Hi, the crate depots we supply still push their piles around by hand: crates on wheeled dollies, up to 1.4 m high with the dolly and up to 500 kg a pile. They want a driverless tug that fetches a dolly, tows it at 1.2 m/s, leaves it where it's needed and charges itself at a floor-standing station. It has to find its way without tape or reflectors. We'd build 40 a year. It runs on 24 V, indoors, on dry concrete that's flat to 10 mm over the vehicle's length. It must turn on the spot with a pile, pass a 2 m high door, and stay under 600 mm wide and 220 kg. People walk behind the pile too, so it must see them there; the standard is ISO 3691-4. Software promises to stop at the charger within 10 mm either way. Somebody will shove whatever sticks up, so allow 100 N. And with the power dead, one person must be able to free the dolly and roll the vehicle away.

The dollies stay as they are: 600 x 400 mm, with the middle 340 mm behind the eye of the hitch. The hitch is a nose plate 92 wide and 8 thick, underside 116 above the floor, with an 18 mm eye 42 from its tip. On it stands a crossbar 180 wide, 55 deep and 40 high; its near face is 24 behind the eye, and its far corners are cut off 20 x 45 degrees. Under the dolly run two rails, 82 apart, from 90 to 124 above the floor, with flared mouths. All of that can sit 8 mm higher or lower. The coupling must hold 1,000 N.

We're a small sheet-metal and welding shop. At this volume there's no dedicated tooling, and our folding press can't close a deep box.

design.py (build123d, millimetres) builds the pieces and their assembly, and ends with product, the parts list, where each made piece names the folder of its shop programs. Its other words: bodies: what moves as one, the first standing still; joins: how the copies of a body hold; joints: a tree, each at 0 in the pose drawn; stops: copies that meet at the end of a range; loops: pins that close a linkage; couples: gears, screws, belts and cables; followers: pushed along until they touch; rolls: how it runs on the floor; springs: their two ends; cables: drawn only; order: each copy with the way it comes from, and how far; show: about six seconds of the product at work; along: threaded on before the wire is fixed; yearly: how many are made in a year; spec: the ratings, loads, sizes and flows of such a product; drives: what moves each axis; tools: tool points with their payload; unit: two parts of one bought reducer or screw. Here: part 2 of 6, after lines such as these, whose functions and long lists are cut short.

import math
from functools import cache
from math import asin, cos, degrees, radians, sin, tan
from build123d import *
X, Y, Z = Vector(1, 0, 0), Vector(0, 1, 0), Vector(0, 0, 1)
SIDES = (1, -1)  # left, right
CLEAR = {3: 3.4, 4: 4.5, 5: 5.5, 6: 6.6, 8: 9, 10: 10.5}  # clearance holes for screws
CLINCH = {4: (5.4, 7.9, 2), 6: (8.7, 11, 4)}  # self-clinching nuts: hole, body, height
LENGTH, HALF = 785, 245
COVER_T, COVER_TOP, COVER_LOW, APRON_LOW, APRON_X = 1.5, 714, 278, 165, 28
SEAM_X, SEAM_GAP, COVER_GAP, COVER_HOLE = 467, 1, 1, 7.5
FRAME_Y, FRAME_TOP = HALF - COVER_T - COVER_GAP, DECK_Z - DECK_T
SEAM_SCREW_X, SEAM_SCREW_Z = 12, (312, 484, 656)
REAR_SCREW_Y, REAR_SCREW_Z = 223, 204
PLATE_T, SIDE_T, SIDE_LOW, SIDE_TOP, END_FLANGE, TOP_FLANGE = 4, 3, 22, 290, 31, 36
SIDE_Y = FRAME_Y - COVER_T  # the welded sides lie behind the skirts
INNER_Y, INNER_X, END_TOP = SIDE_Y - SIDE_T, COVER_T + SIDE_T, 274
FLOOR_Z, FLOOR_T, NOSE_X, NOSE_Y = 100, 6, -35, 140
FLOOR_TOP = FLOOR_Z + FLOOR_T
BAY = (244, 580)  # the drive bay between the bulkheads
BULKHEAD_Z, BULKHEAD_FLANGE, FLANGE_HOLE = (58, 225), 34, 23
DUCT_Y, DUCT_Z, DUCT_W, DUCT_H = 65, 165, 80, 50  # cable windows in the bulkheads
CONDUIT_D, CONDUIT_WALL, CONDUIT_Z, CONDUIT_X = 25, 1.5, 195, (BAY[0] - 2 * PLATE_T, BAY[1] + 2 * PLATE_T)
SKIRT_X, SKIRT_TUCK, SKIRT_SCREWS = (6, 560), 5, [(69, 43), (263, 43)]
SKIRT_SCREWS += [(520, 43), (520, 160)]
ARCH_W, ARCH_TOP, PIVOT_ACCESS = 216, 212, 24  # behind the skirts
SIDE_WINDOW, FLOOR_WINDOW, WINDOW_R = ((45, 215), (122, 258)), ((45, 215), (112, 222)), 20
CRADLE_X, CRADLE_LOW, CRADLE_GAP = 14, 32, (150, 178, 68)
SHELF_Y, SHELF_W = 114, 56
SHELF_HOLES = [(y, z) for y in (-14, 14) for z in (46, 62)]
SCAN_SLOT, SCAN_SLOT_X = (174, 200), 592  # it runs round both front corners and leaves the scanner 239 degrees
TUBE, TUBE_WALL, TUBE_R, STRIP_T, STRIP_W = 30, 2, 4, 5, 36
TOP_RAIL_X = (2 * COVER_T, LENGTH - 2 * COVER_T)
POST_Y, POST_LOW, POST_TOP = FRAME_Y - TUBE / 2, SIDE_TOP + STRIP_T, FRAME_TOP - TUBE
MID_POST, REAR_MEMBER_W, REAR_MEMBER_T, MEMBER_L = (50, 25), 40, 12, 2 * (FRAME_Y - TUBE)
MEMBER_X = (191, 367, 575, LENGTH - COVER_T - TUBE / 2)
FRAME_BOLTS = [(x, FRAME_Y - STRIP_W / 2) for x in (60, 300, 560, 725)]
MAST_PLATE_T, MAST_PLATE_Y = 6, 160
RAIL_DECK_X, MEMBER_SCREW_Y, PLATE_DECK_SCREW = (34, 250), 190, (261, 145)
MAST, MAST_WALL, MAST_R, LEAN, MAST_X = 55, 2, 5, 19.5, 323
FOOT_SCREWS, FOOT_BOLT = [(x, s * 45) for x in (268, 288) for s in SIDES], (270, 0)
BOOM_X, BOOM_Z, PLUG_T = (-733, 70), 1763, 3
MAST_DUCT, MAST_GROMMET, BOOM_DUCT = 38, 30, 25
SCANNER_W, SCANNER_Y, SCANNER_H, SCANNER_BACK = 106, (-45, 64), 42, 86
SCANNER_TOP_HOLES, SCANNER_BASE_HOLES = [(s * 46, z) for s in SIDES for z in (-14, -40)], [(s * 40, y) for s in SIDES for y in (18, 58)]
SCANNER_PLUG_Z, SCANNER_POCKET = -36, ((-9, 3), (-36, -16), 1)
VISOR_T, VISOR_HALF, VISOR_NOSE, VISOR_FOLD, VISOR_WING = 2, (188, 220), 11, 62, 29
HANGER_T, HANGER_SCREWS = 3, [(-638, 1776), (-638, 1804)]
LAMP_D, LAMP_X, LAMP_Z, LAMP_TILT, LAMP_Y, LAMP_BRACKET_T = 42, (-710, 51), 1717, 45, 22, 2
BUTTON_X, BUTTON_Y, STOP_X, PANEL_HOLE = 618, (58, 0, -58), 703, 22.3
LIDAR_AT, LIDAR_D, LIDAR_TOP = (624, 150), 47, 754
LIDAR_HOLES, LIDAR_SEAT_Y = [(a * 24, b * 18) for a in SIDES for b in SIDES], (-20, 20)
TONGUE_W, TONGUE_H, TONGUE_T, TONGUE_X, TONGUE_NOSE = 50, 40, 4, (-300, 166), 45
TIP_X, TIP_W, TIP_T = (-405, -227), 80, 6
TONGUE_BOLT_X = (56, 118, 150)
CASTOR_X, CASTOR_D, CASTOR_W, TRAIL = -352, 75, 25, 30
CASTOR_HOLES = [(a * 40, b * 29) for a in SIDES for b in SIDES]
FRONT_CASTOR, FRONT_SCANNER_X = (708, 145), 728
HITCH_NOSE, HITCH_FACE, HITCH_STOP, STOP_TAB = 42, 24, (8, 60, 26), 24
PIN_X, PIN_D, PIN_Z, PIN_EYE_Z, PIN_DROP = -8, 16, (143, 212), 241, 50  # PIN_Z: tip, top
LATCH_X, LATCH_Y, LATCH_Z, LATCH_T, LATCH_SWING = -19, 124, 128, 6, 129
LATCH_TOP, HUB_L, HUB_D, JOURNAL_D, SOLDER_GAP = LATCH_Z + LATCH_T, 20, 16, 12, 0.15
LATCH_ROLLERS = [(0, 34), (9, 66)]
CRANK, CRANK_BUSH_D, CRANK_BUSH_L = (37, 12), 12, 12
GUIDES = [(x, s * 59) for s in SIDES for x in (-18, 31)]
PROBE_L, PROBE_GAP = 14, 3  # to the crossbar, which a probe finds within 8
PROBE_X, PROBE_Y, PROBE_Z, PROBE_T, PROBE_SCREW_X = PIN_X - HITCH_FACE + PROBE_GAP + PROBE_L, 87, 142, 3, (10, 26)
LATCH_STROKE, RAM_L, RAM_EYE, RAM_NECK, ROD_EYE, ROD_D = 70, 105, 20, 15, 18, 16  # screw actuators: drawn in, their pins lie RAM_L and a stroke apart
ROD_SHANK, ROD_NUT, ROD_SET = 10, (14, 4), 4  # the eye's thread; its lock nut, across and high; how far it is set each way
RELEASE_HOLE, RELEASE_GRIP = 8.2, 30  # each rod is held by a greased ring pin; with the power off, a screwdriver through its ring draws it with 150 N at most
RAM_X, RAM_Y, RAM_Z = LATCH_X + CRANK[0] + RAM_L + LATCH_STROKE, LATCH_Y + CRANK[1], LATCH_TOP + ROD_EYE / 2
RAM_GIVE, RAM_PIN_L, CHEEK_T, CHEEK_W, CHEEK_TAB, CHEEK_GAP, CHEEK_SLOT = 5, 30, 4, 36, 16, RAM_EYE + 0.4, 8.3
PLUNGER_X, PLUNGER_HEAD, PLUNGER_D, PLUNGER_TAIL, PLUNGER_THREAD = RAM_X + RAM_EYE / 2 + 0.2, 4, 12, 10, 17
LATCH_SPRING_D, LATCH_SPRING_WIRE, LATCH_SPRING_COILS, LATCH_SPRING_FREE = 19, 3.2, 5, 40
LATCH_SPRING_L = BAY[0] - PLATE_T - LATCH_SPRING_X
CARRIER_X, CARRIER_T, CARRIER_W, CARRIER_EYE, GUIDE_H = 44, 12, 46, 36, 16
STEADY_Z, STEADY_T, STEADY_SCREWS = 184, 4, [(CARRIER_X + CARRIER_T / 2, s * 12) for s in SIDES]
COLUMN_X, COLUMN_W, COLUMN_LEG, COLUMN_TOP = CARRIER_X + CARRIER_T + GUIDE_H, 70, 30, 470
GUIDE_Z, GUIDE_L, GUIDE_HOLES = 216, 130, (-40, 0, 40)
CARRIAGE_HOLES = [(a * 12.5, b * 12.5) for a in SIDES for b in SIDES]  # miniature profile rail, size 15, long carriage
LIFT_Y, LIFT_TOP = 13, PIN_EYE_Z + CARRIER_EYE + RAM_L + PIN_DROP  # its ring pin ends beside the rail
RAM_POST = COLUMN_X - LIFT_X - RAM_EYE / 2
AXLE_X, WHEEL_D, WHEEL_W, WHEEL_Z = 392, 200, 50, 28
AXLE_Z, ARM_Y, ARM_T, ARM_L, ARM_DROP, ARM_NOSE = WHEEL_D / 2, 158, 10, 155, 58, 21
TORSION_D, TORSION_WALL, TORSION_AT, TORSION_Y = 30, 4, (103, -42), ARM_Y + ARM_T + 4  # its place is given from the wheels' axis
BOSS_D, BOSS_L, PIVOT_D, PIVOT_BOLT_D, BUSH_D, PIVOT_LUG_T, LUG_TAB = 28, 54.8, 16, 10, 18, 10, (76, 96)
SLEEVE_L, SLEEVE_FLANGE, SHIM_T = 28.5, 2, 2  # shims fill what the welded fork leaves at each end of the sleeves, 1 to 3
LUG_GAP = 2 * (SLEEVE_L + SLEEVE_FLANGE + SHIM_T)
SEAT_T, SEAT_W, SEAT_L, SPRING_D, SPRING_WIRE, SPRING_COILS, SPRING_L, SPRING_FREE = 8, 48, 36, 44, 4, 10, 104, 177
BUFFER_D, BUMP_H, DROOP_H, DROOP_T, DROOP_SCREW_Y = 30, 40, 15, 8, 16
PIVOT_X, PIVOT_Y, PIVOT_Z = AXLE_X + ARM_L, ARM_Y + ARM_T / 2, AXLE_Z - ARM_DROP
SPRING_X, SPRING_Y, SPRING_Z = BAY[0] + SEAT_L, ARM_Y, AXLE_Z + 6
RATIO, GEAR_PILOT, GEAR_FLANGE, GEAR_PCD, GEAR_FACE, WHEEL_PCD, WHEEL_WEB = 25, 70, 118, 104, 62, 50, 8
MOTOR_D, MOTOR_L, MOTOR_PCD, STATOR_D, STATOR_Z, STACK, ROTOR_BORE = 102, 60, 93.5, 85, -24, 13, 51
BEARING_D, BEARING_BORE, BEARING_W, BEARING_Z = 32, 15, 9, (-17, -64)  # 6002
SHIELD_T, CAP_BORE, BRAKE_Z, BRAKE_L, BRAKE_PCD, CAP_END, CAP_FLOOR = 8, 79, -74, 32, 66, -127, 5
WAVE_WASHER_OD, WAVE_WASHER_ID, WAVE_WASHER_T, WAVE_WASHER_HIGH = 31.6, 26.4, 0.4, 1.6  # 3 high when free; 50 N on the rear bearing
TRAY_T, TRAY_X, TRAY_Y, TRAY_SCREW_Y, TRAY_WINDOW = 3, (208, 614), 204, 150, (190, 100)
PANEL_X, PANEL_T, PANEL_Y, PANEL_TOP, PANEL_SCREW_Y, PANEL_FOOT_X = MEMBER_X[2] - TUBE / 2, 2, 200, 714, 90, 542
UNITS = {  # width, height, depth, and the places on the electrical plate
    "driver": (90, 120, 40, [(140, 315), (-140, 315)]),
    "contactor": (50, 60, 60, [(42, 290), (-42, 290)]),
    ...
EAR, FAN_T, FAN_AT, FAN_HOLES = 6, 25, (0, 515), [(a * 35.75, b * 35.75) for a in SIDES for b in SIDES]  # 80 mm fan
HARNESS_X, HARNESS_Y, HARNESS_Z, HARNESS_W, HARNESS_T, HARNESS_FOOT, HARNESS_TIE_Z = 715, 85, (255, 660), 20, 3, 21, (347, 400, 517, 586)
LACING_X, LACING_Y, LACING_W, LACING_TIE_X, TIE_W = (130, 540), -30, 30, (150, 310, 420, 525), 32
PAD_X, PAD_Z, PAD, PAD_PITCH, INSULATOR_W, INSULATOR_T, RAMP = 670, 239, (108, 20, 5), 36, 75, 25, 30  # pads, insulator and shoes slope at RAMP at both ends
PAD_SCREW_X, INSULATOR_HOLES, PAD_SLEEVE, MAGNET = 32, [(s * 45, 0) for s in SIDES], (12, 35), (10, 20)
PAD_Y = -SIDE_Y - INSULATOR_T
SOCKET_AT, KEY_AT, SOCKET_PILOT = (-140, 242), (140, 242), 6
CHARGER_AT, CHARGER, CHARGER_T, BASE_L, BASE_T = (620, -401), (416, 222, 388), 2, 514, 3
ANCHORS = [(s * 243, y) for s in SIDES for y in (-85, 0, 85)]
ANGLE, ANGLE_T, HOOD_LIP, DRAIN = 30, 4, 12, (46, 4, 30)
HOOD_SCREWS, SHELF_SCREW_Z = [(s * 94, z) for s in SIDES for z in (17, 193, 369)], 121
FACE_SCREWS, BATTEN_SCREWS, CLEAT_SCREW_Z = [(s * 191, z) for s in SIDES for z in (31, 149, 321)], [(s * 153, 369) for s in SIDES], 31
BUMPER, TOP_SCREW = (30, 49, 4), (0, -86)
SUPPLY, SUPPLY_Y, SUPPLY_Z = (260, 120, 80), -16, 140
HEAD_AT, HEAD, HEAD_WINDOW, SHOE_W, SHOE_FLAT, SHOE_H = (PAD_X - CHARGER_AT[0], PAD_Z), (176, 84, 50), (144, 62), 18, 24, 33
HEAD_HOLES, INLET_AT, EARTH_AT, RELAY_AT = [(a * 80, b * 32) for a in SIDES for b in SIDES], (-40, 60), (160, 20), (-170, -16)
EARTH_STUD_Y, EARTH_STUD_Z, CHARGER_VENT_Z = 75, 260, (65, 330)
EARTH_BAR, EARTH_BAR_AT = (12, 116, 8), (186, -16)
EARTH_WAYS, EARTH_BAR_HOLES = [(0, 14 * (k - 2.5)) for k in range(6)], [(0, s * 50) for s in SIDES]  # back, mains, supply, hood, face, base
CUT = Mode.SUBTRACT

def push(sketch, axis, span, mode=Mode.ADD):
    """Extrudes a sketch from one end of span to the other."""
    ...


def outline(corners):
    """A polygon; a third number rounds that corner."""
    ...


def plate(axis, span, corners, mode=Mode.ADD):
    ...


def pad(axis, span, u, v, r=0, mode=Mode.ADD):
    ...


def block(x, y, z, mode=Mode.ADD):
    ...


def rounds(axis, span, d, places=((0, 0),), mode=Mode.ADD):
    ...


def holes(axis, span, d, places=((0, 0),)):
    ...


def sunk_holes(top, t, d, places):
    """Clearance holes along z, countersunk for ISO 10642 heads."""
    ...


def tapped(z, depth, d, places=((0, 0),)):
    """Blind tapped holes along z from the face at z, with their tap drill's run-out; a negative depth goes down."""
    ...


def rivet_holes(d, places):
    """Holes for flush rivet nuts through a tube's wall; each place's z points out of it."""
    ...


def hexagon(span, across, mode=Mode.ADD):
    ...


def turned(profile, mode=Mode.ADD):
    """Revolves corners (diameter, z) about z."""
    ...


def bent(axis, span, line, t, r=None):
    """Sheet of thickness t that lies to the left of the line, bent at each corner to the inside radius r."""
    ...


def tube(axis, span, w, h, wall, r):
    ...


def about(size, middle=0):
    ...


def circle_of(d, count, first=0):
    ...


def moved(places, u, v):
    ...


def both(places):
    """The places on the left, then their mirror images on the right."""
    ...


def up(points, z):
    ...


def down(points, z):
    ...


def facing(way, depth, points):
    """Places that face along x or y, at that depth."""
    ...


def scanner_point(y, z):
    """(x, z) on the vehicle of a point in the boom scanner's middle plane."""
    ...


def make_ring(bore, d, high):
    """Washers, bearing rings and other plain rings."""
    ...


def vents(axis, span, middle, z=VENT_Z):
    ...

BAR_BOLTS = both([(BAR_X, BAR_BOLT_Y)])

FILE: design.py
@cache
def make_scanner_base():
    with BuildPart() as base:
        pad("z", (-SCANNER_H, 0), about(SCANNER_W), SCANNER_Y, 16)
        pad("z", (-SCANNER_H - 5, -6), about(SCANNER_W), (5, SCANNER_BACK), 2)  # the system plug's block
        holes("y", (SCANNER_BACK - 10, SCANNER_BACK), 5, SCANNER_TOP_HOLES)
        holes("z", (-SCANNER_H - 5, 4 - SCANNER_H), 5, SCANNER_BASE_HOLES)
        along, high, deep = SCANNER_POCKET
        for s in SIDES:
            pad("x", (s * (SCANNER_W / 2 - deep), s * SCANNER_W / 2), along, high, 3, CUT)
    return base.part


@cache
def make_scanner_hood():
    with BuildPart() as hood:
        pad("z", (0, 8), about(SCANNER_W - 4), (SCANNER_Y[0] + 1, 56), 24)
        turned([(0, 0), (100, 0), (100, 20, 3), (92, 20), (92, 28, 2), (86, 28), (84, 40, 5), (58, 46), (54, 60, 4), (0, 60)])
    return hood.part


@cache
def make_scanner_plug():
    with BuildPart() as plug:  # M12, keyed
        turned([(0, 0), (14, 0), (14, 20), (9, 24), (9, 32), (0, 32)])
    return plug.part


@cache
def make_visor():
    t, (short, long), top = VISOR_T, VISOR_HALF, SCANNER_BACK + VISOR_T
    side, fold = SCANNER_W / 2 + 0.5 + VISOR_T, radians(VISOR_FOLD)
    flat = VISOR_WING - 2 * t * tan(fold / 2)
    tip = (top - VISOR_WING * sin(fold), VISOR_NOSE + VISOR_WING * cos(fold))
    wing = outline([(-long, 0, 2), (long, 0, 2), (long, 4, 2), (short, flat), (-short, flat), (-long, 4, 2)])
    with BuildPart() as visor:
        bent("x", about(2 * short), [(top, -3), (top, VISOR_NOSE), tip], t)
        with BuildSketch(Plane((0, *tip), X, (0, cos(fold), sin(fold)))):
            add(wing)
        extrude(amount=-t)
        for s in SIDES:
            plate("y", (top - t, top), [(s * short, -3), (s * short, 7), (s * (short - 30), -3)], CUT)
        bent("z", (-46, -6), [(side, 20), (side, top), (-side, top), (-side, 20)], t)
        block(about(2 * side - 6 * t), (top - t, top), (-6, -3))
        holes("y", (top - t, top), CLEAR[5], SCANNER_TOP_HOLES)
        holes("y", (top - t, top), 15, [(0, SCANNER_PLUG_Z)])
    return visor.part


@cache
def make_hanger():
    top, (x, z) = SCANNER_BACK + VISOR_T, HANGER_SCREWS[1]
    foot = [scanner_point(top, VISOR_NOSE + 1), scanner_point(top, -40), scanner_point(top + 7, -40), (*scanner_point(top + 7, 8), 6)]
    with BuildPart() as hanger:
        plate("y", about(HANGER_T), [*foot, (x + 14, z + 9, 8), (x - 11, z + 9, 8), (x - 11, z - 62, 12), (*scanner_point(top - 8, 24), 2)])
        holes("y", about(HANGER_T), CLEAR[5], HANGER_SCREWS)
    return hanger.part


@cache
def make_lamp_body():
    with BuildPart() as body:  # its origin lies on the pivots
        turned([(0, -24), (LAMP_D - 4, -24), (LAMP_D - 4, 8), (LAMP_D, 12), (LAMP_D, 34), (0, 34)])
        rounds("y", about(2 * LAMP_Y), 12)
        for s in SIDES:
            holes("y", (s * 13, s * LAMP_Y), 5)
    return body.part


@cache
def make_lamp_cap():
    with BuildPart() as cap:
        turned([(0, -34), (30, -34), (LAMP_D - 5, -30, 3), (LAMP_D - 5, -24), (0, -24)])
    return cap.part


@cache
def make_lamp_bezel():
    with BuildPart() as bezel:
        turned([(0, 34), (44, 34), (44, 47, 3), (35, 47), (35, 44), (0, 44)])
    return bezel.part


@cache
def make_lamp_lens():
    with BuildPart() as lens:
        turned([(0, 44), (35, 44), (35, 46), (20, 48, 30), (0, 48)])
    return lens.part


@cache
def make_lamp_bracket():
    t, drop = LAMP_BRACKET_T, BOOM_Z - LAMP_Z
    side = LAMP_Y + t
    with BuildPart() as bracket:
        bent("x", about(16), [(side, -drop), (side, 0), (-side, 0), (-side, -drop)], t)
        for s in SIDES:
            rounds("y", (s * LAMP_Y, s * side), 16, [(0, -drop)])
        holes("y", about(2 * side), CLEAR[5], [(0, -drop)])
        holes("z", (-t, 0), CLEAR[6])
    return bracket.part


# Charger

CASE_X, CASE_Y, CASE_TOP = CHARGER[0] / 2 - CHARGER_T, CHARGER[1] / 2 - CHARGER_T, CHARGER[2] - CHARGER_T
POST_SPAN = (BASE_T, CASE_TOP - 5)
SUPPLY_HOLES = [(a * 110, SUPPLY_Y + b * 40) for a in SIDES for b in SIDES]
RELAY_SCREWS = moved([(0, s * (UNITS["relay"][1] / 2 + EAR)) for s in SIDES], *RELAY_AT)
EARTH_BAR_SCREWS, EARTH_SCREWS = moved(EARTH_BAR_HOLES, *EARTH_BAR_AT), moved(EARTH_WAYS, *EARTH_BAR_AT)
SHOE_REACH, SHOE_L = PAD_Y - PAD[2] - CHARGER_AT[1] - CASE_Y, SHOE_FLAT + 2 * SHOE_H / tan(radians(RAMP))


def drains(axis, span, half):
    """A notch in a wall's lower edge near each corner."""
    long, high, inset = DRAIN
    for s in SIDES:
        pad(axis, span, about(long, s * (half - inset)), (0, BASE_T + high), 1.5, CUT)


@cache
def make_charger_base():
    with BuildPart() as base:
        pad("z", (0, BASE_T), about(BASE_L), about(CHARGER[1]), 5)
        holes("z", (0, BASE_T), CLEAR[8], ANCHORS)
    return base.part


@cache
def make_charger_hood():
    x, wide, top = CHARGER[0] / 2, CHARGER[1], CHARGER[2]
    with BuildPart() as hood:
        bent("y", about(wide), [(x, top - HOOD_LIP), (x, top), (-x, top), (-x, BASE_T)], CHARGER_T)
        holes("x", (-x, 0), CLEAR[4], [*HOOD_SCREWS, (0, SHELF_SCREW_Z)])
        holes("z", (CASE_TOP, top), CLEAR[4], [TOP_SCREW])
        drains("x", (-x, 0), wide / 2)
    return hood.part


@cache
def make_charger_end():
    through = (0, CHARGER_T)
    with BuildPart() as end:  # welded to the hood's lip and ground flush
        pad("x", through, about(CHARGER[1]), (BASE_T, CHARGER[2] - HOOD_LIP))
        holes("x", through, CLEAR[4], [*HOOD_SCREWS, (0, SHELF_SCREW_Z)])
        holes("x", through, 12.2, [INLET_AT])
        drains("x", through, CHARGER[1] / 2)
    return end.part


def charger_panel():
    pad("y", (0, CHARGER_T), about(2 * CASE_X - 0.6), (BASE_T, CASE_TOP - 0.3), 3)
    holes("y", (0, CHARGER_T), CLEAR[4], FACE_SCREWS)
    drains("y", (0, CHARGER_T), CASE_X)


@cache
def make_charger_back():
    with BuildPart() as panel:
        charger_panel()
        holes("y", (0, CHARGER_T), CLEAR[4], [*BATTEN_SCREWS, (0, CLEAT_SCREW_Z)])
    return panel.part


@cache
def make_charger_face():
    with BuildPart() as panel:
        charger_panel()
        pad("y", (0, CHARGER_T), about(HEAD_WINDOW[0], HEAD_AT[0]), about(HEAD_WINDOW[1], HEAD_AT[1]), 3, CUT)
        holes("y", (0, CHARGER_T), CLEAR[4], moved(HEAD_HOLES, *HEAD_AT))
        for z in CHARGER_VENT_Z:  # air goes in below and out above
            vents("y", (0, CHARGER_T), 0, z)
    return panel.part


@cache
def make_charger_post(s):
    with BuildPart() as post:  # its origin is the angle's heel
        plate("z", POST_SPAN, [(0, 0), (ANGLE, 0), (ANGLE, ANGLE_T), (ANGLE_T, ANGLE_T), (ANGLE_T, ANGLE), (0, ANGLE)])
        end, face = [(CASE_Y - y, z) for y, z in HOOD_SCREWS if y > 0], [(CASE_X - x, z) for x, z in FACE_SCREWS if x > 0]
        holes("x", (0, ANGLE_T), 4, end if s > 0 else face)
        holes("y", (0, ANGLE_T), 4, face if s > 0 else end)
    return post.part


@cache
def make_charger_shelf():
    with BuildPart() as shelf:
        bent("y", (-78, 45), [(CASE_X, BASE_T), (CASE_X, SUPPLY_Z), (-CASE_X, SUPPLY_Z), (-CASE_X, BASE_T)], CHARGER_T)
        holes("x", about(2 * CASE_X), CLINCH[4][0], [(0, SHELF_SCREW_Z)])
        holes("z", (SUPPLY_Z - CHARGER_T, SUPPLY_Z), CLEAR[4], SUPPLY_HOLES)
        pad("x", (0, CASE_X), about(40, INLET_AT[0]), about(40, INLET_AT[1]), 5, CUT)
        holes("z", (SUPPLY_Z - CHARGER_T, SUPPLY_Z), 24, [(EARTH_AT[0], INLET_AT[0])])
        holes("z", (SUPPLY_Z - CHARGER_T, SUPPLY_Z), CLINCH[4][0], EARTH_BAR_SCREWS + RELAY_SCREWS)
    return shelf.part


@cache
def make_earth_bar():
    wide, long, t = EARTH_BAR
    with BuildPart() as bar:  # one conductor to a way
        block(about(wide), about(long), (0, t))
        holes("z", (0, t), 4, EARTH_WAYS)
        holes("z", (0, t), CLEAR[4], EARTH_BAR_HOLES)
    return bar.part


@cache
def make_charger_batten():
    top, (x, y) = CASE_TOP - BATTEN_SCREWS[0][1], TOP_SCREW
    with BuildPart() as batten:  # stiffens the back panel's free edge, and its tab is screwed to the hood
        pad("y", (0, ANGLE_T), about(340), about(16), 3)
        bent("x", about(30, x), [(CASE_Y + y + 10, top), (0, top), (0, 0)], ANGLE_T)
        holes("y", (0, ANGLE_T), 4, [(x, 0) for x, _ in BATTEN_SCREWS])
        holes("z", (top - ANGLE_T, top), 4, [(x, CASE_Y + y)])
    return batten.part


@cache
def make_charger_cleat():
    with BuildPart() as cleat:
        pad("y", (0, ANGLE_T), about(40), (BASE_T, CLEAT_SCREW_Z + 12))
        holes("y", (0, ANGLE_T), 4, [(0, CLEAT_SCREW_Z)])
    return cleat.part


@cache
def make_bumper():
    with BuildPart() as bumper:
        pad("y", (0, BUMPER[2]), about(BUMPER[0]), about(BUMPER[1]), 4)
    return bumper.part


@cache
def make_supply():
    long, wide, high = SUPPLY
    with BuildPart() as supply:
        pad("x", about(long), about(wide, SUPPLY_Y), (0, high), 4)
        for k in range(-4, 5):
            block(about(long), about(6, SUPPLY_Y + 12 * k), (high - 12, high), CUT)
        holes("z", (0, 8), 4, SUPPLY_HOLES)
    return supply.part


@cache
def make_contact_head():
    long, high, deep = HEAD
    with BuildPart() as head:  # its origin lies on the panel's inner face
        pad("y", (-deep, 0), about(long), about(high), 6)
        for s in SIDES:
            block(about(SHOE_L + 1), (-28, 0), about(SHOE_W, s * PAD_PITCH / 2), CUT)
        holes("y", (-8, 0), 4, HEAD_HOLES)
    return head.part


@cache
def make_contact_shoe():
    # Sprung over 25, to cover the 20 within which the vehicle docks. Free, its ramps begin within the head, so nothing meets a square end,
    # and its tip stays 4 short of the vehicle's covers. It is drawn pressed in by 12
    root = SHOE_REACH - SHOE_H
    with BuildPart() as shoe:
        plate("z", about(SHOE_W), [(-SHOE_L / 2, root - 3), (SHOE_L / 2, root - 3), (SHOE_L / 2, root), (SHOE_FLAT / 2, SHOE_REACH, 10), (-SHOE_FLAT / 2, SHOE_REACH, 10), (-SHOE_L / 2, root)])
    return shoe.part


# Chassis

BAY_SCREW_X = (BAY[0] - FLANGE_HOLE, BAY[1] + FLANGE_HOLE)
PADS = [(PAD_X, PAD_Z + s * PAD_PITCH / 2) for s in SIDES]  # plus, minus
PAD_SCREWS = [(x + s * PAD_SCREW_X, z) for x, z in PADS for s in SIDES]
INSULATOR_SCREWS = moved(INSULATOR_HOLES, PAD_X, PAD_Z)
DROOP_SCREWS = both([(BAY_SCREW_X[0], SPRING_Y + s * DROOP_SCREW_Y) for s in SIDES])
PIVOT_LUGS = both([(PIVOT_X, PIVOT_Y + s * (LUG_GAP + PIVOT_LUG_T) / 2) for s in SIDES])
FRONT_CASTOR_SCREWS = both(moved(CASTOR_HOLES, *FRONT_CASTOR))
FRONT_SCANNER_SCREWS = [(FRONT_SCANNER_X - y, x) for x, y in SCANNER_BASE_HOLES]
PROBE_SCREWS = both([(x, PROBE_Y) for x in PROBE_SCREW_X])
TONGUE_BOLTS = [(x, 0) for x in TONGUE_BOLT_X]
CHEEK_Z = [RAM_Z + s * (CHEEK_GAP + CHEEK_T) / 2 for s in SIDES]
SHELF_BOLTS = both([(z, SHELF_Y + y) for y, z in SHELF_HOLES])


@cache
def make_chassis_side(s):
    rear, front, wall = COVER_T, LENGTH - COVER_T, (-SIDE_T, 0)
    with BuildPart() as side:
        bent("z", (SIDE_LOW, END_TOP), [(front, -END_FLANGE), (front, 0), (rear, 0), (rear, -END_FLANGE)], SIDE_T)
        bent("x", (rear + 3 * SIDE_T, front - 3 * SIDE_T), [(0, END_TOP), (0, SIDE_TOP), (-TOP_FLANGE, SIDE_TOP)], SIDE_T)
        holes("x", (rear, INNER_X), CLINCH[6][0], [(REAR_SCREW_Y - SIDE_Y, REAR_SCREW_Z)])
        holes("y", wall, CLINCH[6][0], SKIRT_SCREWS)
        holes("z", (SIDE_TOP - SIDE_T, SIDE_TOP), CLINCH[6][0], moved(FRAME_BOLTS, 0, -SIDE_Y))
        pad("y", wall, about(ARCH_W, AXLE_X), (-ARCH_TOP, ARCH_TOP), 50, CUT)  # the wheel comes off through it
        holes("y", wall, PIVOT_ACCESS, [(PIVOT_X, PIVOT_Z)])  # for the reamer and the pivot bolt
        pad("y", wall, *SIDE_WINDOW, WINDOW_R, CUT)
        pad("y", (-END_FLANGE, 0), (SCAN_SLOT_X, LENGTH + 10), SCAN_SLOT, 8, CUT)
        if s < 0:
            holes("y", wall, 24, PADS)  # air round the live sleeves
            holes("y", wall, CLEAR[6], INSULATOR_SCREWS)
            mirror(about=Plane.XZ, mode=Mode.REPLACE)
    return side.part


@cache
def make_skirt():
    (rear, front), top, step, notch = SKIRT_X, COVER_LOW + SKIRT_TUCK, APRON_LOW + SKIRT_TUCK, APRON_X + 1
    with BuildPart() as skirt:  # its upper edges tuck behind the covers
        plate("y", about(COVER_T), [(rear, SIDE_LOW), (front, SIDE_LOW), (front, top, 3), (notch, top, 3), (notch, step, 2), (rear, step, 3)])
        holes("y", about(COVER_T), COVER_HOLE, SKIRT_SCREWS)
    return skirt.part


@cache
def make_rear_floor():
    through, end, corner = (0, FLOOR_T), BAY[0] - PLATE_T, 5
    left = [(end, INNER_Y), (INNER_X + corner, INNER_Y), (INNER_X, INNER_Y - corner), (INNER_X, NOSE_Y, 5), (NOSE_X, NOSE_Y, 12)]
    with BuildPart() as floor:
        plate("z", through, left + [(x, -y, *r) for x, y, *r in left[::-1]])
        holes("z", through, PIN_D + 1, [(PIN_X, 0)])
        holes("z", through, CLEAR[8], TONGUE_BOLTS + both([(LATCH_X, LATCH_Y)]))
        holes("z", through, CLEAR[10], GUIDES)
        pad("z", through, about(HITCH_STOP[0] + 0.4, PIN_X + HITCH_NOSE + HITCH_STOP[0] / 2), about(STOP_TAB + 0.4), mode=CUT)
        holes("z", through, 4, PROBE_SCREWS)
        for s in SIDES:
            pad("z", through, FLOOR_WINDOW[0], [s * y for y in FLOOR_WINDOW[1]], WINDOW_R, CUT)
    return floor.part


@cache
def make_hitch_stop():
    t, wide, high = HITCH_STOP
    with BuildPart() as stop:  # its tab stands in a slot of the floor, which sets it to the pin's hole
        plate("x", (0, t), [(-wide / 2, 0), (wide / 2, 0), (wide / 2, high, 3), (-wide / 2, high, 3)])
        pad("x", (0, t), about(STOP_TAB), (1 - FLOOR_T, 0))
    return stop.part


@cache
def make_front_floor():
    start, end, corner = BAY[1] + PLATE_T, LENGTH - INNER_X, 5
    with BuildPart() as floor:
        plate("z", (0, FLOOR_T), [(start, -INNER_Y), (end - corner, -INNER_Y), (end, corner - INNER_Y), (end, INNER_Y - corner), (end - corner, INNER_Y), (start, INNER_Y)])
        sunk_holes(FLOOR_T, FLOOR_T, 6, FRONT_CASTOR_SCREWS)
        holes("z", (0, FLOOR_T), CLEAR[5], FRONT_SCANNER_SCREWS)
    return floor.part


@cache
def make_bulkhead():
    low, top = BULKHEAD_Z
    with BuildPart() as bulkhead:  # its flanges point away from the drive bay
        bent("y", about(2 * INNER_Y), [(BULKHEAD_FLANGE, top), (0, top), (0, low), (BULKHEAD_FLANGE, low)], PLATE_T)
        for s in SIDES:
            pad("x", (0, PLATE_T), about(DUCT_W, s * DUCT_Y), about(DUCT_H, DUCT_Z), 12, CUT)
        holes("z", (top - PLATE_T, top), CLINCH[6][0], both([(FLANGE_HOLE, TRAY_SCREW_Y)]))
        holes("z", (low, low + PLATE_T), CLINCH[6][0], [(FLANGE_HOLE, y) for _, y in DROOP_SCREWS])
        holes("x", (0, PLATE_T), CONDUIT_D + 0.2, [(0, CONDUIT_Z)])
        pad("z", (top - PLATE_T, top), about(20, BULKHEAD_FLANGE), about(20), 4, CUT)  # the front scanner's plug passes here as it is lifted out
        for _, y in PIVOT_LUGS:  # slots for the lugs' tabs
            pad("x", (0, PLATE_T), about(PIVOT_LUG_T + 0.4, y), LUG_TAB, mode=CUT)
        for z, y in both([(z, RAM_Y) for z in CHEEK_Z]):  # and for the cheeks' tabs
            pad("x", (0, PLATE_T), about(CHEEK_TAB + 0.4, y), about(CHEEK_T + 0.4, z), mode=CUT)
        holes("x", (0, PLATE_T), CLEAR[PLUNGER_TAIL], [(s * RAM_Y, RAM_Z) for s in SIDES])
    return bulkhead.part


@cache
def make_conduit():
    with BuildPart() as conduit:  # takes the coupling's leads over the motors
        rounds("x", CONDUIT_X, CONDUIT_D)
        holes("x", CONDUIT_X, CONDUIT_D - 2 * CONDUIT_WALL)
    return conduit.part


@cache
def make_conduit_bush():
    bore = CONDUIT_D - 2 * CONDUIT_WALL
    with BuildPart() as bush:
        turned([(bore - 2, -8), (bore + 0.06, -8), (bore + 0.06, 0), (CONDUIT_D, 0), (CONDUIT_D, 2), (bore - 2, 2, 1)])
    return bush.part


@cache
def make_front_plate():
    with BuildPart() as front:  # below the scanner's slot
        pad("x", (0, SIDE_T), about(2 * (SIDE_Y - END_FLANGE)), (SIDE_LOW, SCAN_SLOT[0]))
    return front.part

@cache
def make_brow():
    with BuildPart() as brow:  # above the scanner's slot
        pad("x", (0, SIDE_T), about(2 * (SIDE_Y - END_FLANGE)), (SCAN_SLOT[1], END_TOP))
        holes("x", (0, SIDE_T), PANEL_HOLE, [SOCKET_AT, KEY_AT])
    return brow.part


@cache
def make_pivot_lug():
    root, tip = BAY[1] - PIVOT_X, BAY[1] + PLATE_T - PIVOT_X
    low, high = LUG_TAB[0] + 0.2 - PIVOT_Z, LUG_TAB[1] - 0.2 - PIVOT_Z
    heel, top = BULKHEAD_Z[0] + 2 * PLATE_T - PIVOT_Z, high + 18
    with BuildPart() as lug:  # its tab stands in a slot of the bulkhead, and its hole is reamed in line with the other three after welding
        plate("y", about(PIVOT_LUG_T), [(-16, -16, 15), (16, -16, 15), (root, heel), (root, low), (tip, low), (tip, high), (root, high), (root, top), (-16, 10, 15)])
        holes("y", about(PIVOT_LUG_T), PIVOT_BOLT_D)
    return lug.part


@cache
def make_spring_seat():
    with BuildPart() as seat_plate:
        plate("z", (0, SEAT_T), [(-SEAT_L, -SEAT_W / 2), (SEAT_W / 2, -SEAT_W / 2, 18), (SEAT_W / 2, SEAT_W / 2, 18), (-SEAT_L, SEAT_W / 2)])
        holes("z", (0, SEAT_T), 8)
    return seat_plate.part


@cache
def make_droop_plate():
    reach = SPRING_X - BAY_SCREW_X[0]
    with BuildPart() as droop:
        pad("z", (0, DROOP_T), (-18, reach + 12), about(52), 8)
        holes("z", (0, DROOP_T), 8)
        holes("z", (0, DROOP_T), CLEAR[6], both([(reach, DROOP_SCREW_Y)]))
    return droop.part


@cache
def make_cradle():
    web, (inner, outer, high) = (CRADLE_X, CRADLE_X + PLATE_T), CRADLE_GAP
    with BuildPart() as cradle:  # welded under the floor and between the sides
        pad("x", web, about(2 * INNER_Y), (CRADLE_LOW, FLOOR_Z))
        pad("x", web, about(2 * inner), (0, CRADLE_LOW + 4), mode=CUT)
        for s in SIDES:
            pad("x", web, (s * inner, s * outer), (0, high), 8, CUT)
        pad("x", web, about(TONGUE_W + 2), (FLOOR_Z - TONGUE_H - 1, FLOOR_Z + 10), mode=CUT)
        holes("x", web, CLEAR[5], [(y, z) for z, y in SHELF_BOLTS])
    return cradle.part


@cache
def make_shelf_bracket():
    with BuildPart() as bracket:
        bent("y", about(SHELF_W), [(CRADLE_X, CRADLE_LOW + 5), (CRADLE_X, FLOOR_Z), (NOSE_X + 2, FLOOR_Z)], PLATE_T)
        holes("x", (0, CRADLE_X), CLEAR[5], SHELF_HOLES)
        holes("z", (FLOOR_Z - PLATE_T, FLOOR_Z), CLEAR[8], both([(LATCH_X, LATCH_Y - SHELF_Y)]))
    return bracket.part


# Upper frame

CORNER_POST_X = (COVER_T + TUBE / 2, LENGTH - COVER_T - TUBE / 2)
REAR_MEMBER_X = COVER_T + REAR_MEMBER_W / 2
SEAM_SCREWS = [(s * SEAM_SCREW_X, z) for s in SIDES for z in SEAM_SCREW_Z]
PANEL_TOP_SCREWS, LIDAR_SEAT_SCREWS = [(s * PANEL_SCREW_Y, POST_TOP + TUBE / 2) for s in SIDES], [(MEMBER_X[2], LIDAR_AT[1] + y) for y in LIDAR_SEAT_Y]
MAST_PLATE_X = (MEMBER_X[0] + TUBE / 2, MEMBER_X[1] - TUBE / 2)


@cache
def make_foot_strip():
    with BuildPart() as strip:
        pad("z", (0, STRIP_T), about(LENGTH - 2 * COVER_T), about(STRIP_W), 3)
        holes("z", (0, STRIP_T), COVER_HOLE, moved(FRAME_BOLTS, -LENGTH / 2, STRIP_W / 2 - FRAME_Y))
    return strip.part


@cache
def make_corner_post():
    with BuildPart() as post:
        tube("z", (POST_LOW, POST_TOP), TUBE, TUBE, TUBE_WALL, TUBE_R)
        rivet_holes(6, facing(X, TUBE / 2, [(0, SEAM_SCREW_Z[0])]))
    return post.part


@cache
def make_seam_post():
    with BuildPart() as post:
        tube("z", (POST_LOW, POST_TOP), *MID_POST, TUBE_WALL, TUBE_R)
        rivet_holes(6, facing(Y, MID_POST[1] / 2, SEAM_SCREWS))
    return post.part


@cache
def make_top_rail():
    with BuildPart() as rail:
        tube("x", TOP_RAIL_X, TUBE, TUBE, TUBE_WALL, TUBE_R)
        rivet_holes(6, up([(x, 0) for x in RAIL_DECK_X], TUBE / 2))
    return rail.part


@cache
def make_rear_member():
    with BuildPart() as member:
        pad("z", about(REAR_MEMBER_T), about(REAR_MEMBER_W), about(MEMBER_L))
        holes("z", about(REAR_MEMBER_T), 8, moved(BAR_BOLTS, -REAR_MEMBER_X, 0))
    return member.part


@cache
def make_mast_member():
    with BuildPart() as member:
        tube("y", about(MEMBER_L), TUBE, TUBE, TUBE_WALL, TUBE_R)
        rivet_holes(6, up([(0, 0)], TUBE / 2))
    return member.part


@cache
def make_cross_member(carrying=False):
    with BuildPart() as member:
        tube("y", about(MEMBER_L), TUBE, TUBE, TUBE_WALL, TUBE_R)
        rivet_holes(6, up(both([(0, MEMBER_SCREW_Y)]), TUBE / 2))
        if carrying:  # the electrical plate and the lidar hang from it
            rivet_holes(6, facing(-X, -TUBE / 2, [(y, 0) for y, _ in PANEL_TOP_SCREWS]) + down([(0, y) for _, y in LIDAR_SEAT_SCREWS], -TUBE / 2))
    return member.part


@cache
def make_mast_plate():
    through = (0, MAST_PLATE_T)
    with BuildPart() as mast_plate:
        pad("z", through, MAST_PLATE_X, about(2 * MAST_PLATE_Y))
        holes("z", through, 6, FOOT_SCREWS + both([PLATE_DECK_SCREW]))
        holes("z", through, CLEAR[8], [FOOT_BOLT])
        holes("z", through, MAST_GROMMET, [(MAST_X, 0)])
    return mast_plate.part


@cache
def make_lacing_bar():
    with BuildPart() as bar:  # the leads over the batteries are tied under it
        pad("z", (-HARNESS_T, 0), LACING_X, about(LACING_W), 5)
    return bar.part


@cache
def make_lidar_seat():
    with BuildPart() as lidar_seat:
        pad("z", (-TRAY_T, 0), (MEMBER_X[2] - LIDAR_AT[0] - 11, 34), about(66), 4)
        holes("z", (-TRAY_T, 0), COVER_HOLE, moved(LIDAR_SEAT_SCREWS, -LIDAR_AT[0], -LIDAR_AT[1]))
        holes("z", (-TRAY_T, 0), CLEAR[3], LIDAR_HOLES)
    return lidar_seat.part


# Tongue and castors


@cache
def make_tongue():
    y, (nose, _) = TONGUE_W / 2, TONGUE_X
    with BuildPart() as tongue:
        bent("x", TONGUE_X, [(y, -TONGUE_H), (y, 0), (-y, 0), (-y, -TONGUE_H)], TONGUE_T, 5)
        plate("y", about(TONGUE_W), [(nose, -TONGUE_H), (nose + TONGUE_NOSE, -TONGUE_H), (nose, -TONGUE_H / 2)], CUT)
        holes("z", (-TONGUE_T, 0), CLEAR[8], TONGUE_BOLTS)
        holes("z", (-TONGUE_T, 0), PIN_D + 1, [(PIN_X, 0)])
    return tongue.part


@cache
def make_tongue_tip():
    with BuildPart() as tip:
        pad("z", (0, TIP_T), TIP_X, about(TIP_W), 8)
        holes("z", (0, TIP_T), 26, [(CASTOR_X, 0)])
        sunk_holes(TIP_T, TIP_T, 6, moved(CASTOR_HOLES, CASTOR_X, 0))
    return tip.part


CASTOR_AXLE, CASTOR_T = (TRAIL, CASTOR_D / 2 - FLOOR_Z), 3


@cache
def make_castor_plate():
    with BuildPart() as top:
        pad("z", (-CASTOR_T, 0), about(100), about(78), 8)
        rounds("z", (-11, -CASTOR_T), 56)
        holes("z", (-CASTOR_T, 0), CLEAR[6], CASTOR_HOLES)
        holes("z", (-11, 0), 12.1)
        holes("z", (-4, 0), 22)
    return top.part


@cache
def make_castor_fork():
    (x, z), wide = CASTOR_AXLE, CASTOR_W + 4
    with BuildPart() as fork:
        plate("y", about(wide + 2 * CASTOR_T), [(-28, -11.1), (30, -11.1, 3), (x + 13, z - 12, 10), (x - 6, z - 12, 10), (-28, -21, 3)])
        block((-30, 60), about(wide), (-100, -15), CUT)
        rounds("z", (-15, -11.1), 58)
        turned([(0, -12), (12, -12), (12, -3.9), (19, -3.9), (17, -1), (0, -1)])  # king pin
        rounds("y", about(wide + 10), 8, [CASTOR_AXLE])
        for s in SIDES:
            rounds("y", (s * (wide / 2 + CASTOR_T), s * (wide / 2 + 7)), 14, [CASTOR_AXLE])
            plate("y", (s * (wide / 2 + CASTOR_T), s * (wide / 2 + 5)), [(-12, -16), (30, -16), (x + 9, z + 4), (21, z + 4), (21, -20, 2), (-12, -18)])  # pressed rib
    return fork.part


@cache
def make_castor_hub():
    w = CASTOR_W / 2
    with BuildPart() as hub:
        turned([(8.1, -w - 1.8), (22, -w - 1.8), (22, 5 - w), (50, 5 - w), (52, -w), (58, -w), (58, -5), (61, -5), (61, 5), (58, 5), (58, w), (52, w), (50, w - 5), (22, w - 5), (22, w + 1.8), (8.1, w + 1.8)])
    return hub.part


@cache
def make_castor_tyre():
    w = CASTOR_W / 2
    with BuildPart() as tyre:
        turned([(58, -w), (CASTOR_D, -w, 6), (CASTOR_D, w, 6), (58, w), (58, 5), (61, 5), (61, -5), (58, -5)])
    return tyre.part


# Coupling


@cache
def make_latch_arm():
    (_, near), (x, far), (cx, cy) = *LATCH_ROLLERS, CRANK
    leading = [(x - 8, far + 11, 10), (x - 11, far - 3, 8), (0, (near + far) / 2, 8), (-11, near + 6, 8)]
    with BuildPart() as arm:  # its leading edge stays within the rollers, so it never passes under the crossbar
        plate("z", (0, LATCH_T), [(-14, -14, 13), (10, -14, 13), (cx + 13, cy - 10, 11), (cx + 13, cy + 10, 11), (x + 13, far + 11, 10), *leading])
        holes("z", (0, LATCH_T), HUB_D)
        holes("z", (0, LATCH_T), CLEAR[10], LATCH_ROLLERS)
        holes("z", (0, LATCH_T), CRANK_BUSH_D, [CRANK])
    return arm.part


@cache
def make_latch_hub():
    d, bore = HUB_D - SOLDER_GAP, JOURNAL_D
    with BuildPart() as hub:
        turned([(bore + 0.6, 0), (d - 1, 0), (d, 0.5), (d, LATCH_T), (HUB_D + 2, LATCH_T), (HUB_D + 2, HUB_L - 0.3), (HUB_D + 1.4, HUB_L), (bore + 0.6, HUB_L), (bore, HUB_L - 0.3), (bore, 0.3)])
    return hub.part


@cache
def make_crank_bush():
    d, bore, collar, end = CRANK_BUSH_D - SOLDER_GAP, RELEASE_HOLE, CRANK_BUSH_D + 6, CRANK_BUSH_L
    with BuildPart() as bush:  # soldered in from below, it bears the release pin over twice the arm's thickness
        turned([(bore + 0.6, 0), (d - 1, 0), (d, 0.5), (d, LATCH_T), (collar, LATCH_T), (collar, end - 0.3), (collar - 0.6, end), (bore, end), (bore, 0.3)])
    return bush.part


LATCH_POST, POST_BORE, POST_THREAD = (LATCH_Z - FLOOR_TOP, LATCH_Z - FLOOR_TOP + HUB_L + 0.2), 6.8, 14


@cache
def make_latch_post():
    (shoulder, top), d = LATCH_POST, JOURNAL_D - 0.05
    with BuildPart() as post:
        turned([(POST_BORE, 0), (HUB_D - 1, 0), (HUB_D, 0.5), (HUB_D, shoulder), (d, shoulder), (d, top - 0.5), (d - 1, top), (POST_BORE, top)])
        holes("z", (0, POST_THREAD), 8)
        holes("z", (top - POST_THREAD, top), 8)
    return post.part


@cache
def make_ram_post():
    with BuildPart() as post:
        turned([(6, 0), (19, 0), (20, 0.5), (20, RAM_POST - 0.5), (19, RAM_POST), (6, RAM_POST)])
    return post.part


@cache
def make_ram_cheek():
    through, root, nose = about(CHEEK_T), BAY[0] - PLATE_T - RAM_X, 9
    with BuildPart() as cheek:  # its origin is the ram's pin at rest
        plate("z", through, [(-nose, -nose, 8), (root, -CHEEK_W / 2), (root, CHEEK_W / 2), (-nose, nose, 8)])
        pad("z", through, (root, root + PLATE_T), about(CHEEK_TAB))
        with BuildSketch() as slot:
            SlotCenterPoint((RAM_GIVE / 2, 0), (0, 0), CHEEK_SLOT)
        push(slot.sketch, "z", through, CUT)
    return cheek.part


PLUNGER_L = BAY[0] - PLUNGER_X


@cache
def make_ram_plunger():
    head, tail, shoulder = LATCH_SPRING_D, PLUNGER_TAIL, PLUNGER_L - PLATE_T - RAM_GIVE
    spring_seat = [(0, 0), (head - 1, 0), (head, 0.5), (head, PLUNGER_HEAD), (PLUNGER_D, PLUNGER_HEAD)]
    with BuildPart() as plunger:  # a screw in its tail holds the spring's preload; its shoulder meets the bulkhead before the coils do
        turned([*spring_seat, (PLUNGER_D, shoulder), (tail, shoulder), (tail, PLUNGER_L - 0.8), (tail - 1.6, PLUNGER_L), (0, PLUNGER_L)])
        tapped(PLUNGER_L, -PLUNGER_THREAD, 5)
    return plunger.part


@cache
def make_latch_spring():
    return make_ring(LATCH_SPRING_D - 2 * LATCH_SPRING_WIRE, LATCH_SPRING_D, LATCH_SPRING_L)


@cache
def make_roller_stud(high, head, crown):
    with BuildPart() as stud:
        turned([(0, -13), (10, -13), (10, 0), (15, 0), (15, 0.8), (12, 0.8), (12, high + 1), (head, high + 1), (head, high + 1 + crown, 0.4 * head), (0, high + 1 + crown)])
        hexagon((high + crown - 3, high + crown + 1), 4, CUT)
    return stud.part


@cache
def make_roller(d, high):
    with BuildPart() as roller:
        turned([(12.1, 0.9), (d, 0.9, 1), (d, high + 0.9, 1), (12.1, high + 0.9)])
    return roller.part


@cache
def make_probe_bracket():
    with BuildPart() as bracket:
        bent("y", about(24), [(PROBE_X, PROBE_Z + 13), (PROBE_X, FLOOR_TOP), (PROBE_SCREW_X[1] + 8, FLOOR_TOP)], PROBE_T)
        holes("x", (PROBE_X, 0), 12, [(0, PROBE_Z)])
        holes("z", (FLOOR_TOP, FLOOR_TOP + PROBE_T), CLEAR[4], [(x, 0) for x in PROBE_SCREW_X])
    return bracket.part


@cache
def make_probe():
    with BuildPart() as probe:
        turned([(0, -40), (9, -40), (9, -32), (12, -32), (12, 2), (0, 2)])
    return probe.part


@cache
def make_probe_cap():
    with BuildPart() as cap:
        turned([(0, 2), (14, 2), (14, PROBE_L, 1.5), (0, PROBE_L)])
    return cap.part


@cache
def make_ram_housing(stroke):
    end = RAM_L + stroke - 22
    with BuildPart() as housing:  # its origin is the rear pin
        plate("y", about(RAM_EYE - 0.4), [(-10, -10, 9), (10, -10, 9), (10, RAM_NECK), (-10, RAM_NECK)])
        pad("z", (RAM_NECK, 40), (-58, 20), about(42), 16)
        rounds("z", (40, end), 33)
        rounds("z", (40, 98), 38, [(-38, 0)])
        holes("z", (45, end), ROD_D + 0.2)
        holes("y", about(RAM_EYE), 8.1)
    return housing.part


@cache
def make_ram_rod(stroke):
    eye, r, (across, high) = RAM_L + stroke, ROD_D / 2, ROD_NUT
    neck = eye - 11
    end = neck - ROD_SET - high
    with BuildPart() as rod:  # with its screw-in eye and lock nut
        rounds("z", (46, end), ROD_D)
        hexagon((end, end + high), across)
        rounds("z", (end + high, neck), ROD_SHANK)
        plate("y", about(ROD_EYE - 0.4), [(-r, neck), (r, neck), (r, eye + r, r - 1), (-r, eye + r, r - 1)])
        holes("y", about(ROD_EYE), 8.1, [(0, eye)])
    return rod.part


@cache
def make_lift_column():
    y, x = COLUMN_W / 2, COLUMN_LEG
    with BuildPart() as column:
        bent("z", (FLOOR_TOP, COLUMN_TOP), [(x, y), (0, y), (0, -y), (x, -y)], PLATE_T)
        holes("x", (0, PLATE_T), 3, [(0, GUIDE_Z + z) for z in GUIDE_HOLES])
        holes("x", (0, PLATE_T), CLEAR[6], [(LIFT_Y, LIFT_TOP)])
    return column.part


@cache
def make_guide_rail():
    places = [(0, z) for z in GUIDE_HOLES]
    with BuildPart() as rail:
        block((-10, 0), about(15), about(GUIDE_L))
        for s in SIDES:
            block((-7.5, -5.5), (s * 6.3, s * 7.5), about(GUIDE_L), CUT)
        holes("x", (-10, 0), 3.5, places)
        holes("x", (-10, -5.5), 6, places)
    return rail.part


@cache
def make_guide_carriage():
    long = about(58.8)
    with BuildPart() as carriage:
        block((-GUIDE_H, -4), about(32), long)
        block((-10.1, 0), about(15.1), long, CUT)
        for s in SIDES:
            block((-7.45, -5.55), (s * 6.35, s * 7.6), long)
        holes("x", (-GUIDE_H, 5 - GUIDE_H), 3, CARRIAGE_HOLES)
    return carriage.part


@cache
def make_pin_carrier():
    through, y, low, top = (0, CARRIER_T), CARRIER_W / 2, STEADY_Z + STEADY_T - PIN_EYE_Z, CARRIER_EYE + 12
    with BuildPart() as carrier:
        plate("x", through, [(-y, low, 1), (y, low, 1), (y, top, 5), (-y, top, 5)])
        holes("x", through, CLEAR[3], CARRIAGE_HOLES)
        holes("x", through, RELEASE_HOLE, [(LIFT_Y, CARRIER_EYE)])
        tapped(low, 10, 5, moved(STEADY_SCREWS, -CARRIER_X, 0))
    return carrier.part


@cache
def make_pin_steady():
    through, front, y, neck = (0, STEADY_T), CARRIER_X + CARRIER_T, CARRIER_W / 2, 13
    left = [(front, y, 2), (CARRIER_X - 2, y, 5), (CARRIER_X - 16, neck, 10), (PIN_X - neck, neck, neck - 1)]
    with BuildPart() as steady:  # keeps the pin plumb under its rod end until its tip is in the floor
        plate("z", through, [(x, -y, r) for x, y, r in left[::-1]] + left)
        holes("z", through, PIN_D + 1, [(PIN_X, 0)])
        holes("z", through, CLEAR[5], STEADY_SCREWS)
    return steady.part


NOSE_L, NOSE_THREAD = CARRIER_X - PIN_X - 6, 16


@cache
def make_carrier_nose():
    with BuildPart() as nose:
        turned([(0, 0), (14, 0), (15, 0.5), (15, NOSE_L - 1), (13, NOSE_L), (0, NOSE_L)])
        tapped(NOSE_L, -NOSE_THREAD, 8)
    return nose.part


PIN_THREAD, ROD_END_L, ROD_END_THREAD = 16, 42, 25


@cache
def make_lock_pin():
    top = PIN_Z[1] - PIN_Z[0]
    with BuildPart() as pin:  # plain over its whole length, so the hitch's eye bears on it at any height
        turned([(0, 0), (PIN_D - 6, 0), (PIN_D, 6), (PIN_D, top - 0.5), (PIN_D - 1, top), (0, top)])
        tapped(top, -PIN_THREAD, 8)
    return pin.part


@cache
def make_rod_end():
    neck = ROD_END_THREAD - ROD_END_L
    with BuildPart() as end:  # male rod end M8
        rounds("x", about(9), 24)
        turned([(0, -ROD_END_L), (6.8, -ROD_END_L), (8, 0.6 - ROD_END_L), (8, neck), (8.8, -13), (8.8, -9), (0, -9)])
        Sphere(7.95, mode=CUT)
    return end.part


@cache
def make_rod_end_ball():
    with BuildPart() as ball:
        Sphere(7.9)
        block(about(12), about(20), about(20), Mode.INTERSECT)
        holes("x", about(12), 8.1)
    return ball.part


# Wheel drives

GEAR_SCREWS, WHEEL_SCREWS = circle_of(GEAR_PCD, 4, 45), circle_of(WHEEL_PCD, 6)
CAP_SCREWS, BRAKE_SCREWS = circle_of(MOTOR_PCD, 4, 45), circle_of(BRAKE_PCD, 3, 30)
SHIELD_Z, O_RING_Z, WASHER_Z = -MOTOR_L - SHIELD_T, -71, BEARING_Z[1] - WAVE_WASHER_HIGH


@cache
def make_swing_arm():
    through, tail, boss = about(ARM_T), SPRING_X + SEAT_W / 2 - AXLE_X, (ARM_L, -ARM_DROP)
    seat_z, nose, chin = SPRING_Z - SEAT_T / 2 - AXLE_Z, ARM_L + ARM_NOSE + 2, -ARM_DROP - ARM_NOSE
    with BuildPart() as arm:  # its origin lies on the wheel's axis
        plate("y", through, [(tail, seat_z - 18, 6), (-45, -62, 40), (ARM_L, chin), (nose, chin, 18), (nose, ARM_NOSE - ARM_DROP - 4, 18), (45, 62, 40), (-45, 62, 40), (tail, seat_z + 16, 6)])
        pad("y", through, (tail, SPRING_X + SEAT_L - AXLE_X), about(SEAT_T + 0.3, seat_z), mode=CUT)
        holes("y", through, GEAR_PILOT + 0.4)
        holes("y", through, CLEAR[6], GEAR_SCREWS)
        holes("y", through, BOSS_D + 0.3, [boss])
        holes("y", through, TORSION_D + 0.4, [TORSION_AT])
    return arm.part


@cache
def make_torsion_tube():
    with BuildPart() as torsion_tube:  # it passes through both arms, and is welded on both faces of each
        rounds("y", about(2 * TORSION_Y), TORSION_D)
        holes("y", about(2 * TORSION_Y), TORSION_D - 2 * TORSION_WALL)
    return torsion_tube.part


@cache
def make_arm_boss():
    z = BOSS_L / 2
    with BuildPart() as boss:
        turned([(BUSH_D + 1, -z), (BOSS_D - 1, -z), (BOSS_D, 0.5 - z), (BOSS_D, z - 0.5), (BOSS_D - 1, z), (BUSH_D + 1, z), (BUSH_D, z - 0.5), (BUSH_D, 0.5 - z)])
    return boss.part


@cache
def make_pivot_bush():
    with BuildPart() as bush:
        turned([(PIVOT_D + 0.06, -16), (BUSH_D + 0.06, -16), (BUSH_D + 0.06, 0), (24, 0), (24, 1), (PIVOT_D + 2, 1), (PIVOT_D + 0.06, 0)])  # pressed in, it closes to 0.04 of play
    return bush.part


SLEEVE_D, SLEEVE_BORE = PIVOT_D - 0.04, PIVOT_BOLT_D + 0.2


@cache
def make_pivot_sleeve():
    top, flange = SLEEVE_L + SLEEVE_FLANGE, 24
    with BuildPart() as sleeve:  # two meet in each boss; the bolt clamps them and their shims between the lugs, and their flanges leave the boss 0.2 of end play
        turned([(SLEEVE_BORE, 0), (SLEEVE_D - 0.8, 0), (SLEEVE_D, 0.4), (SLEEVE_D, SLEEVE_L - 0.5), (SLEEVE_D + 1, SLEEVE_L), (flange, SLEEVE_L), (flange, top - 1), (flange - 2, top), (SLEEVE_BORE, top)])
    return sleeve.part


@cache
def make_buffer(high, tip):
    with BuildPart() as buffer:  # its stud is cut flush with the seat
        turned([(0, -SEAT_T), (8, -SEAT_T), (8, 0), (BUFFER_D, 0), (tip, high, 1), (0, high)])
    return buffer.part


@cache
def make_spring():
    return make_ring(SPRING_D - 2 * SPRING_WIRE, SPRING_D, SPRING_L)
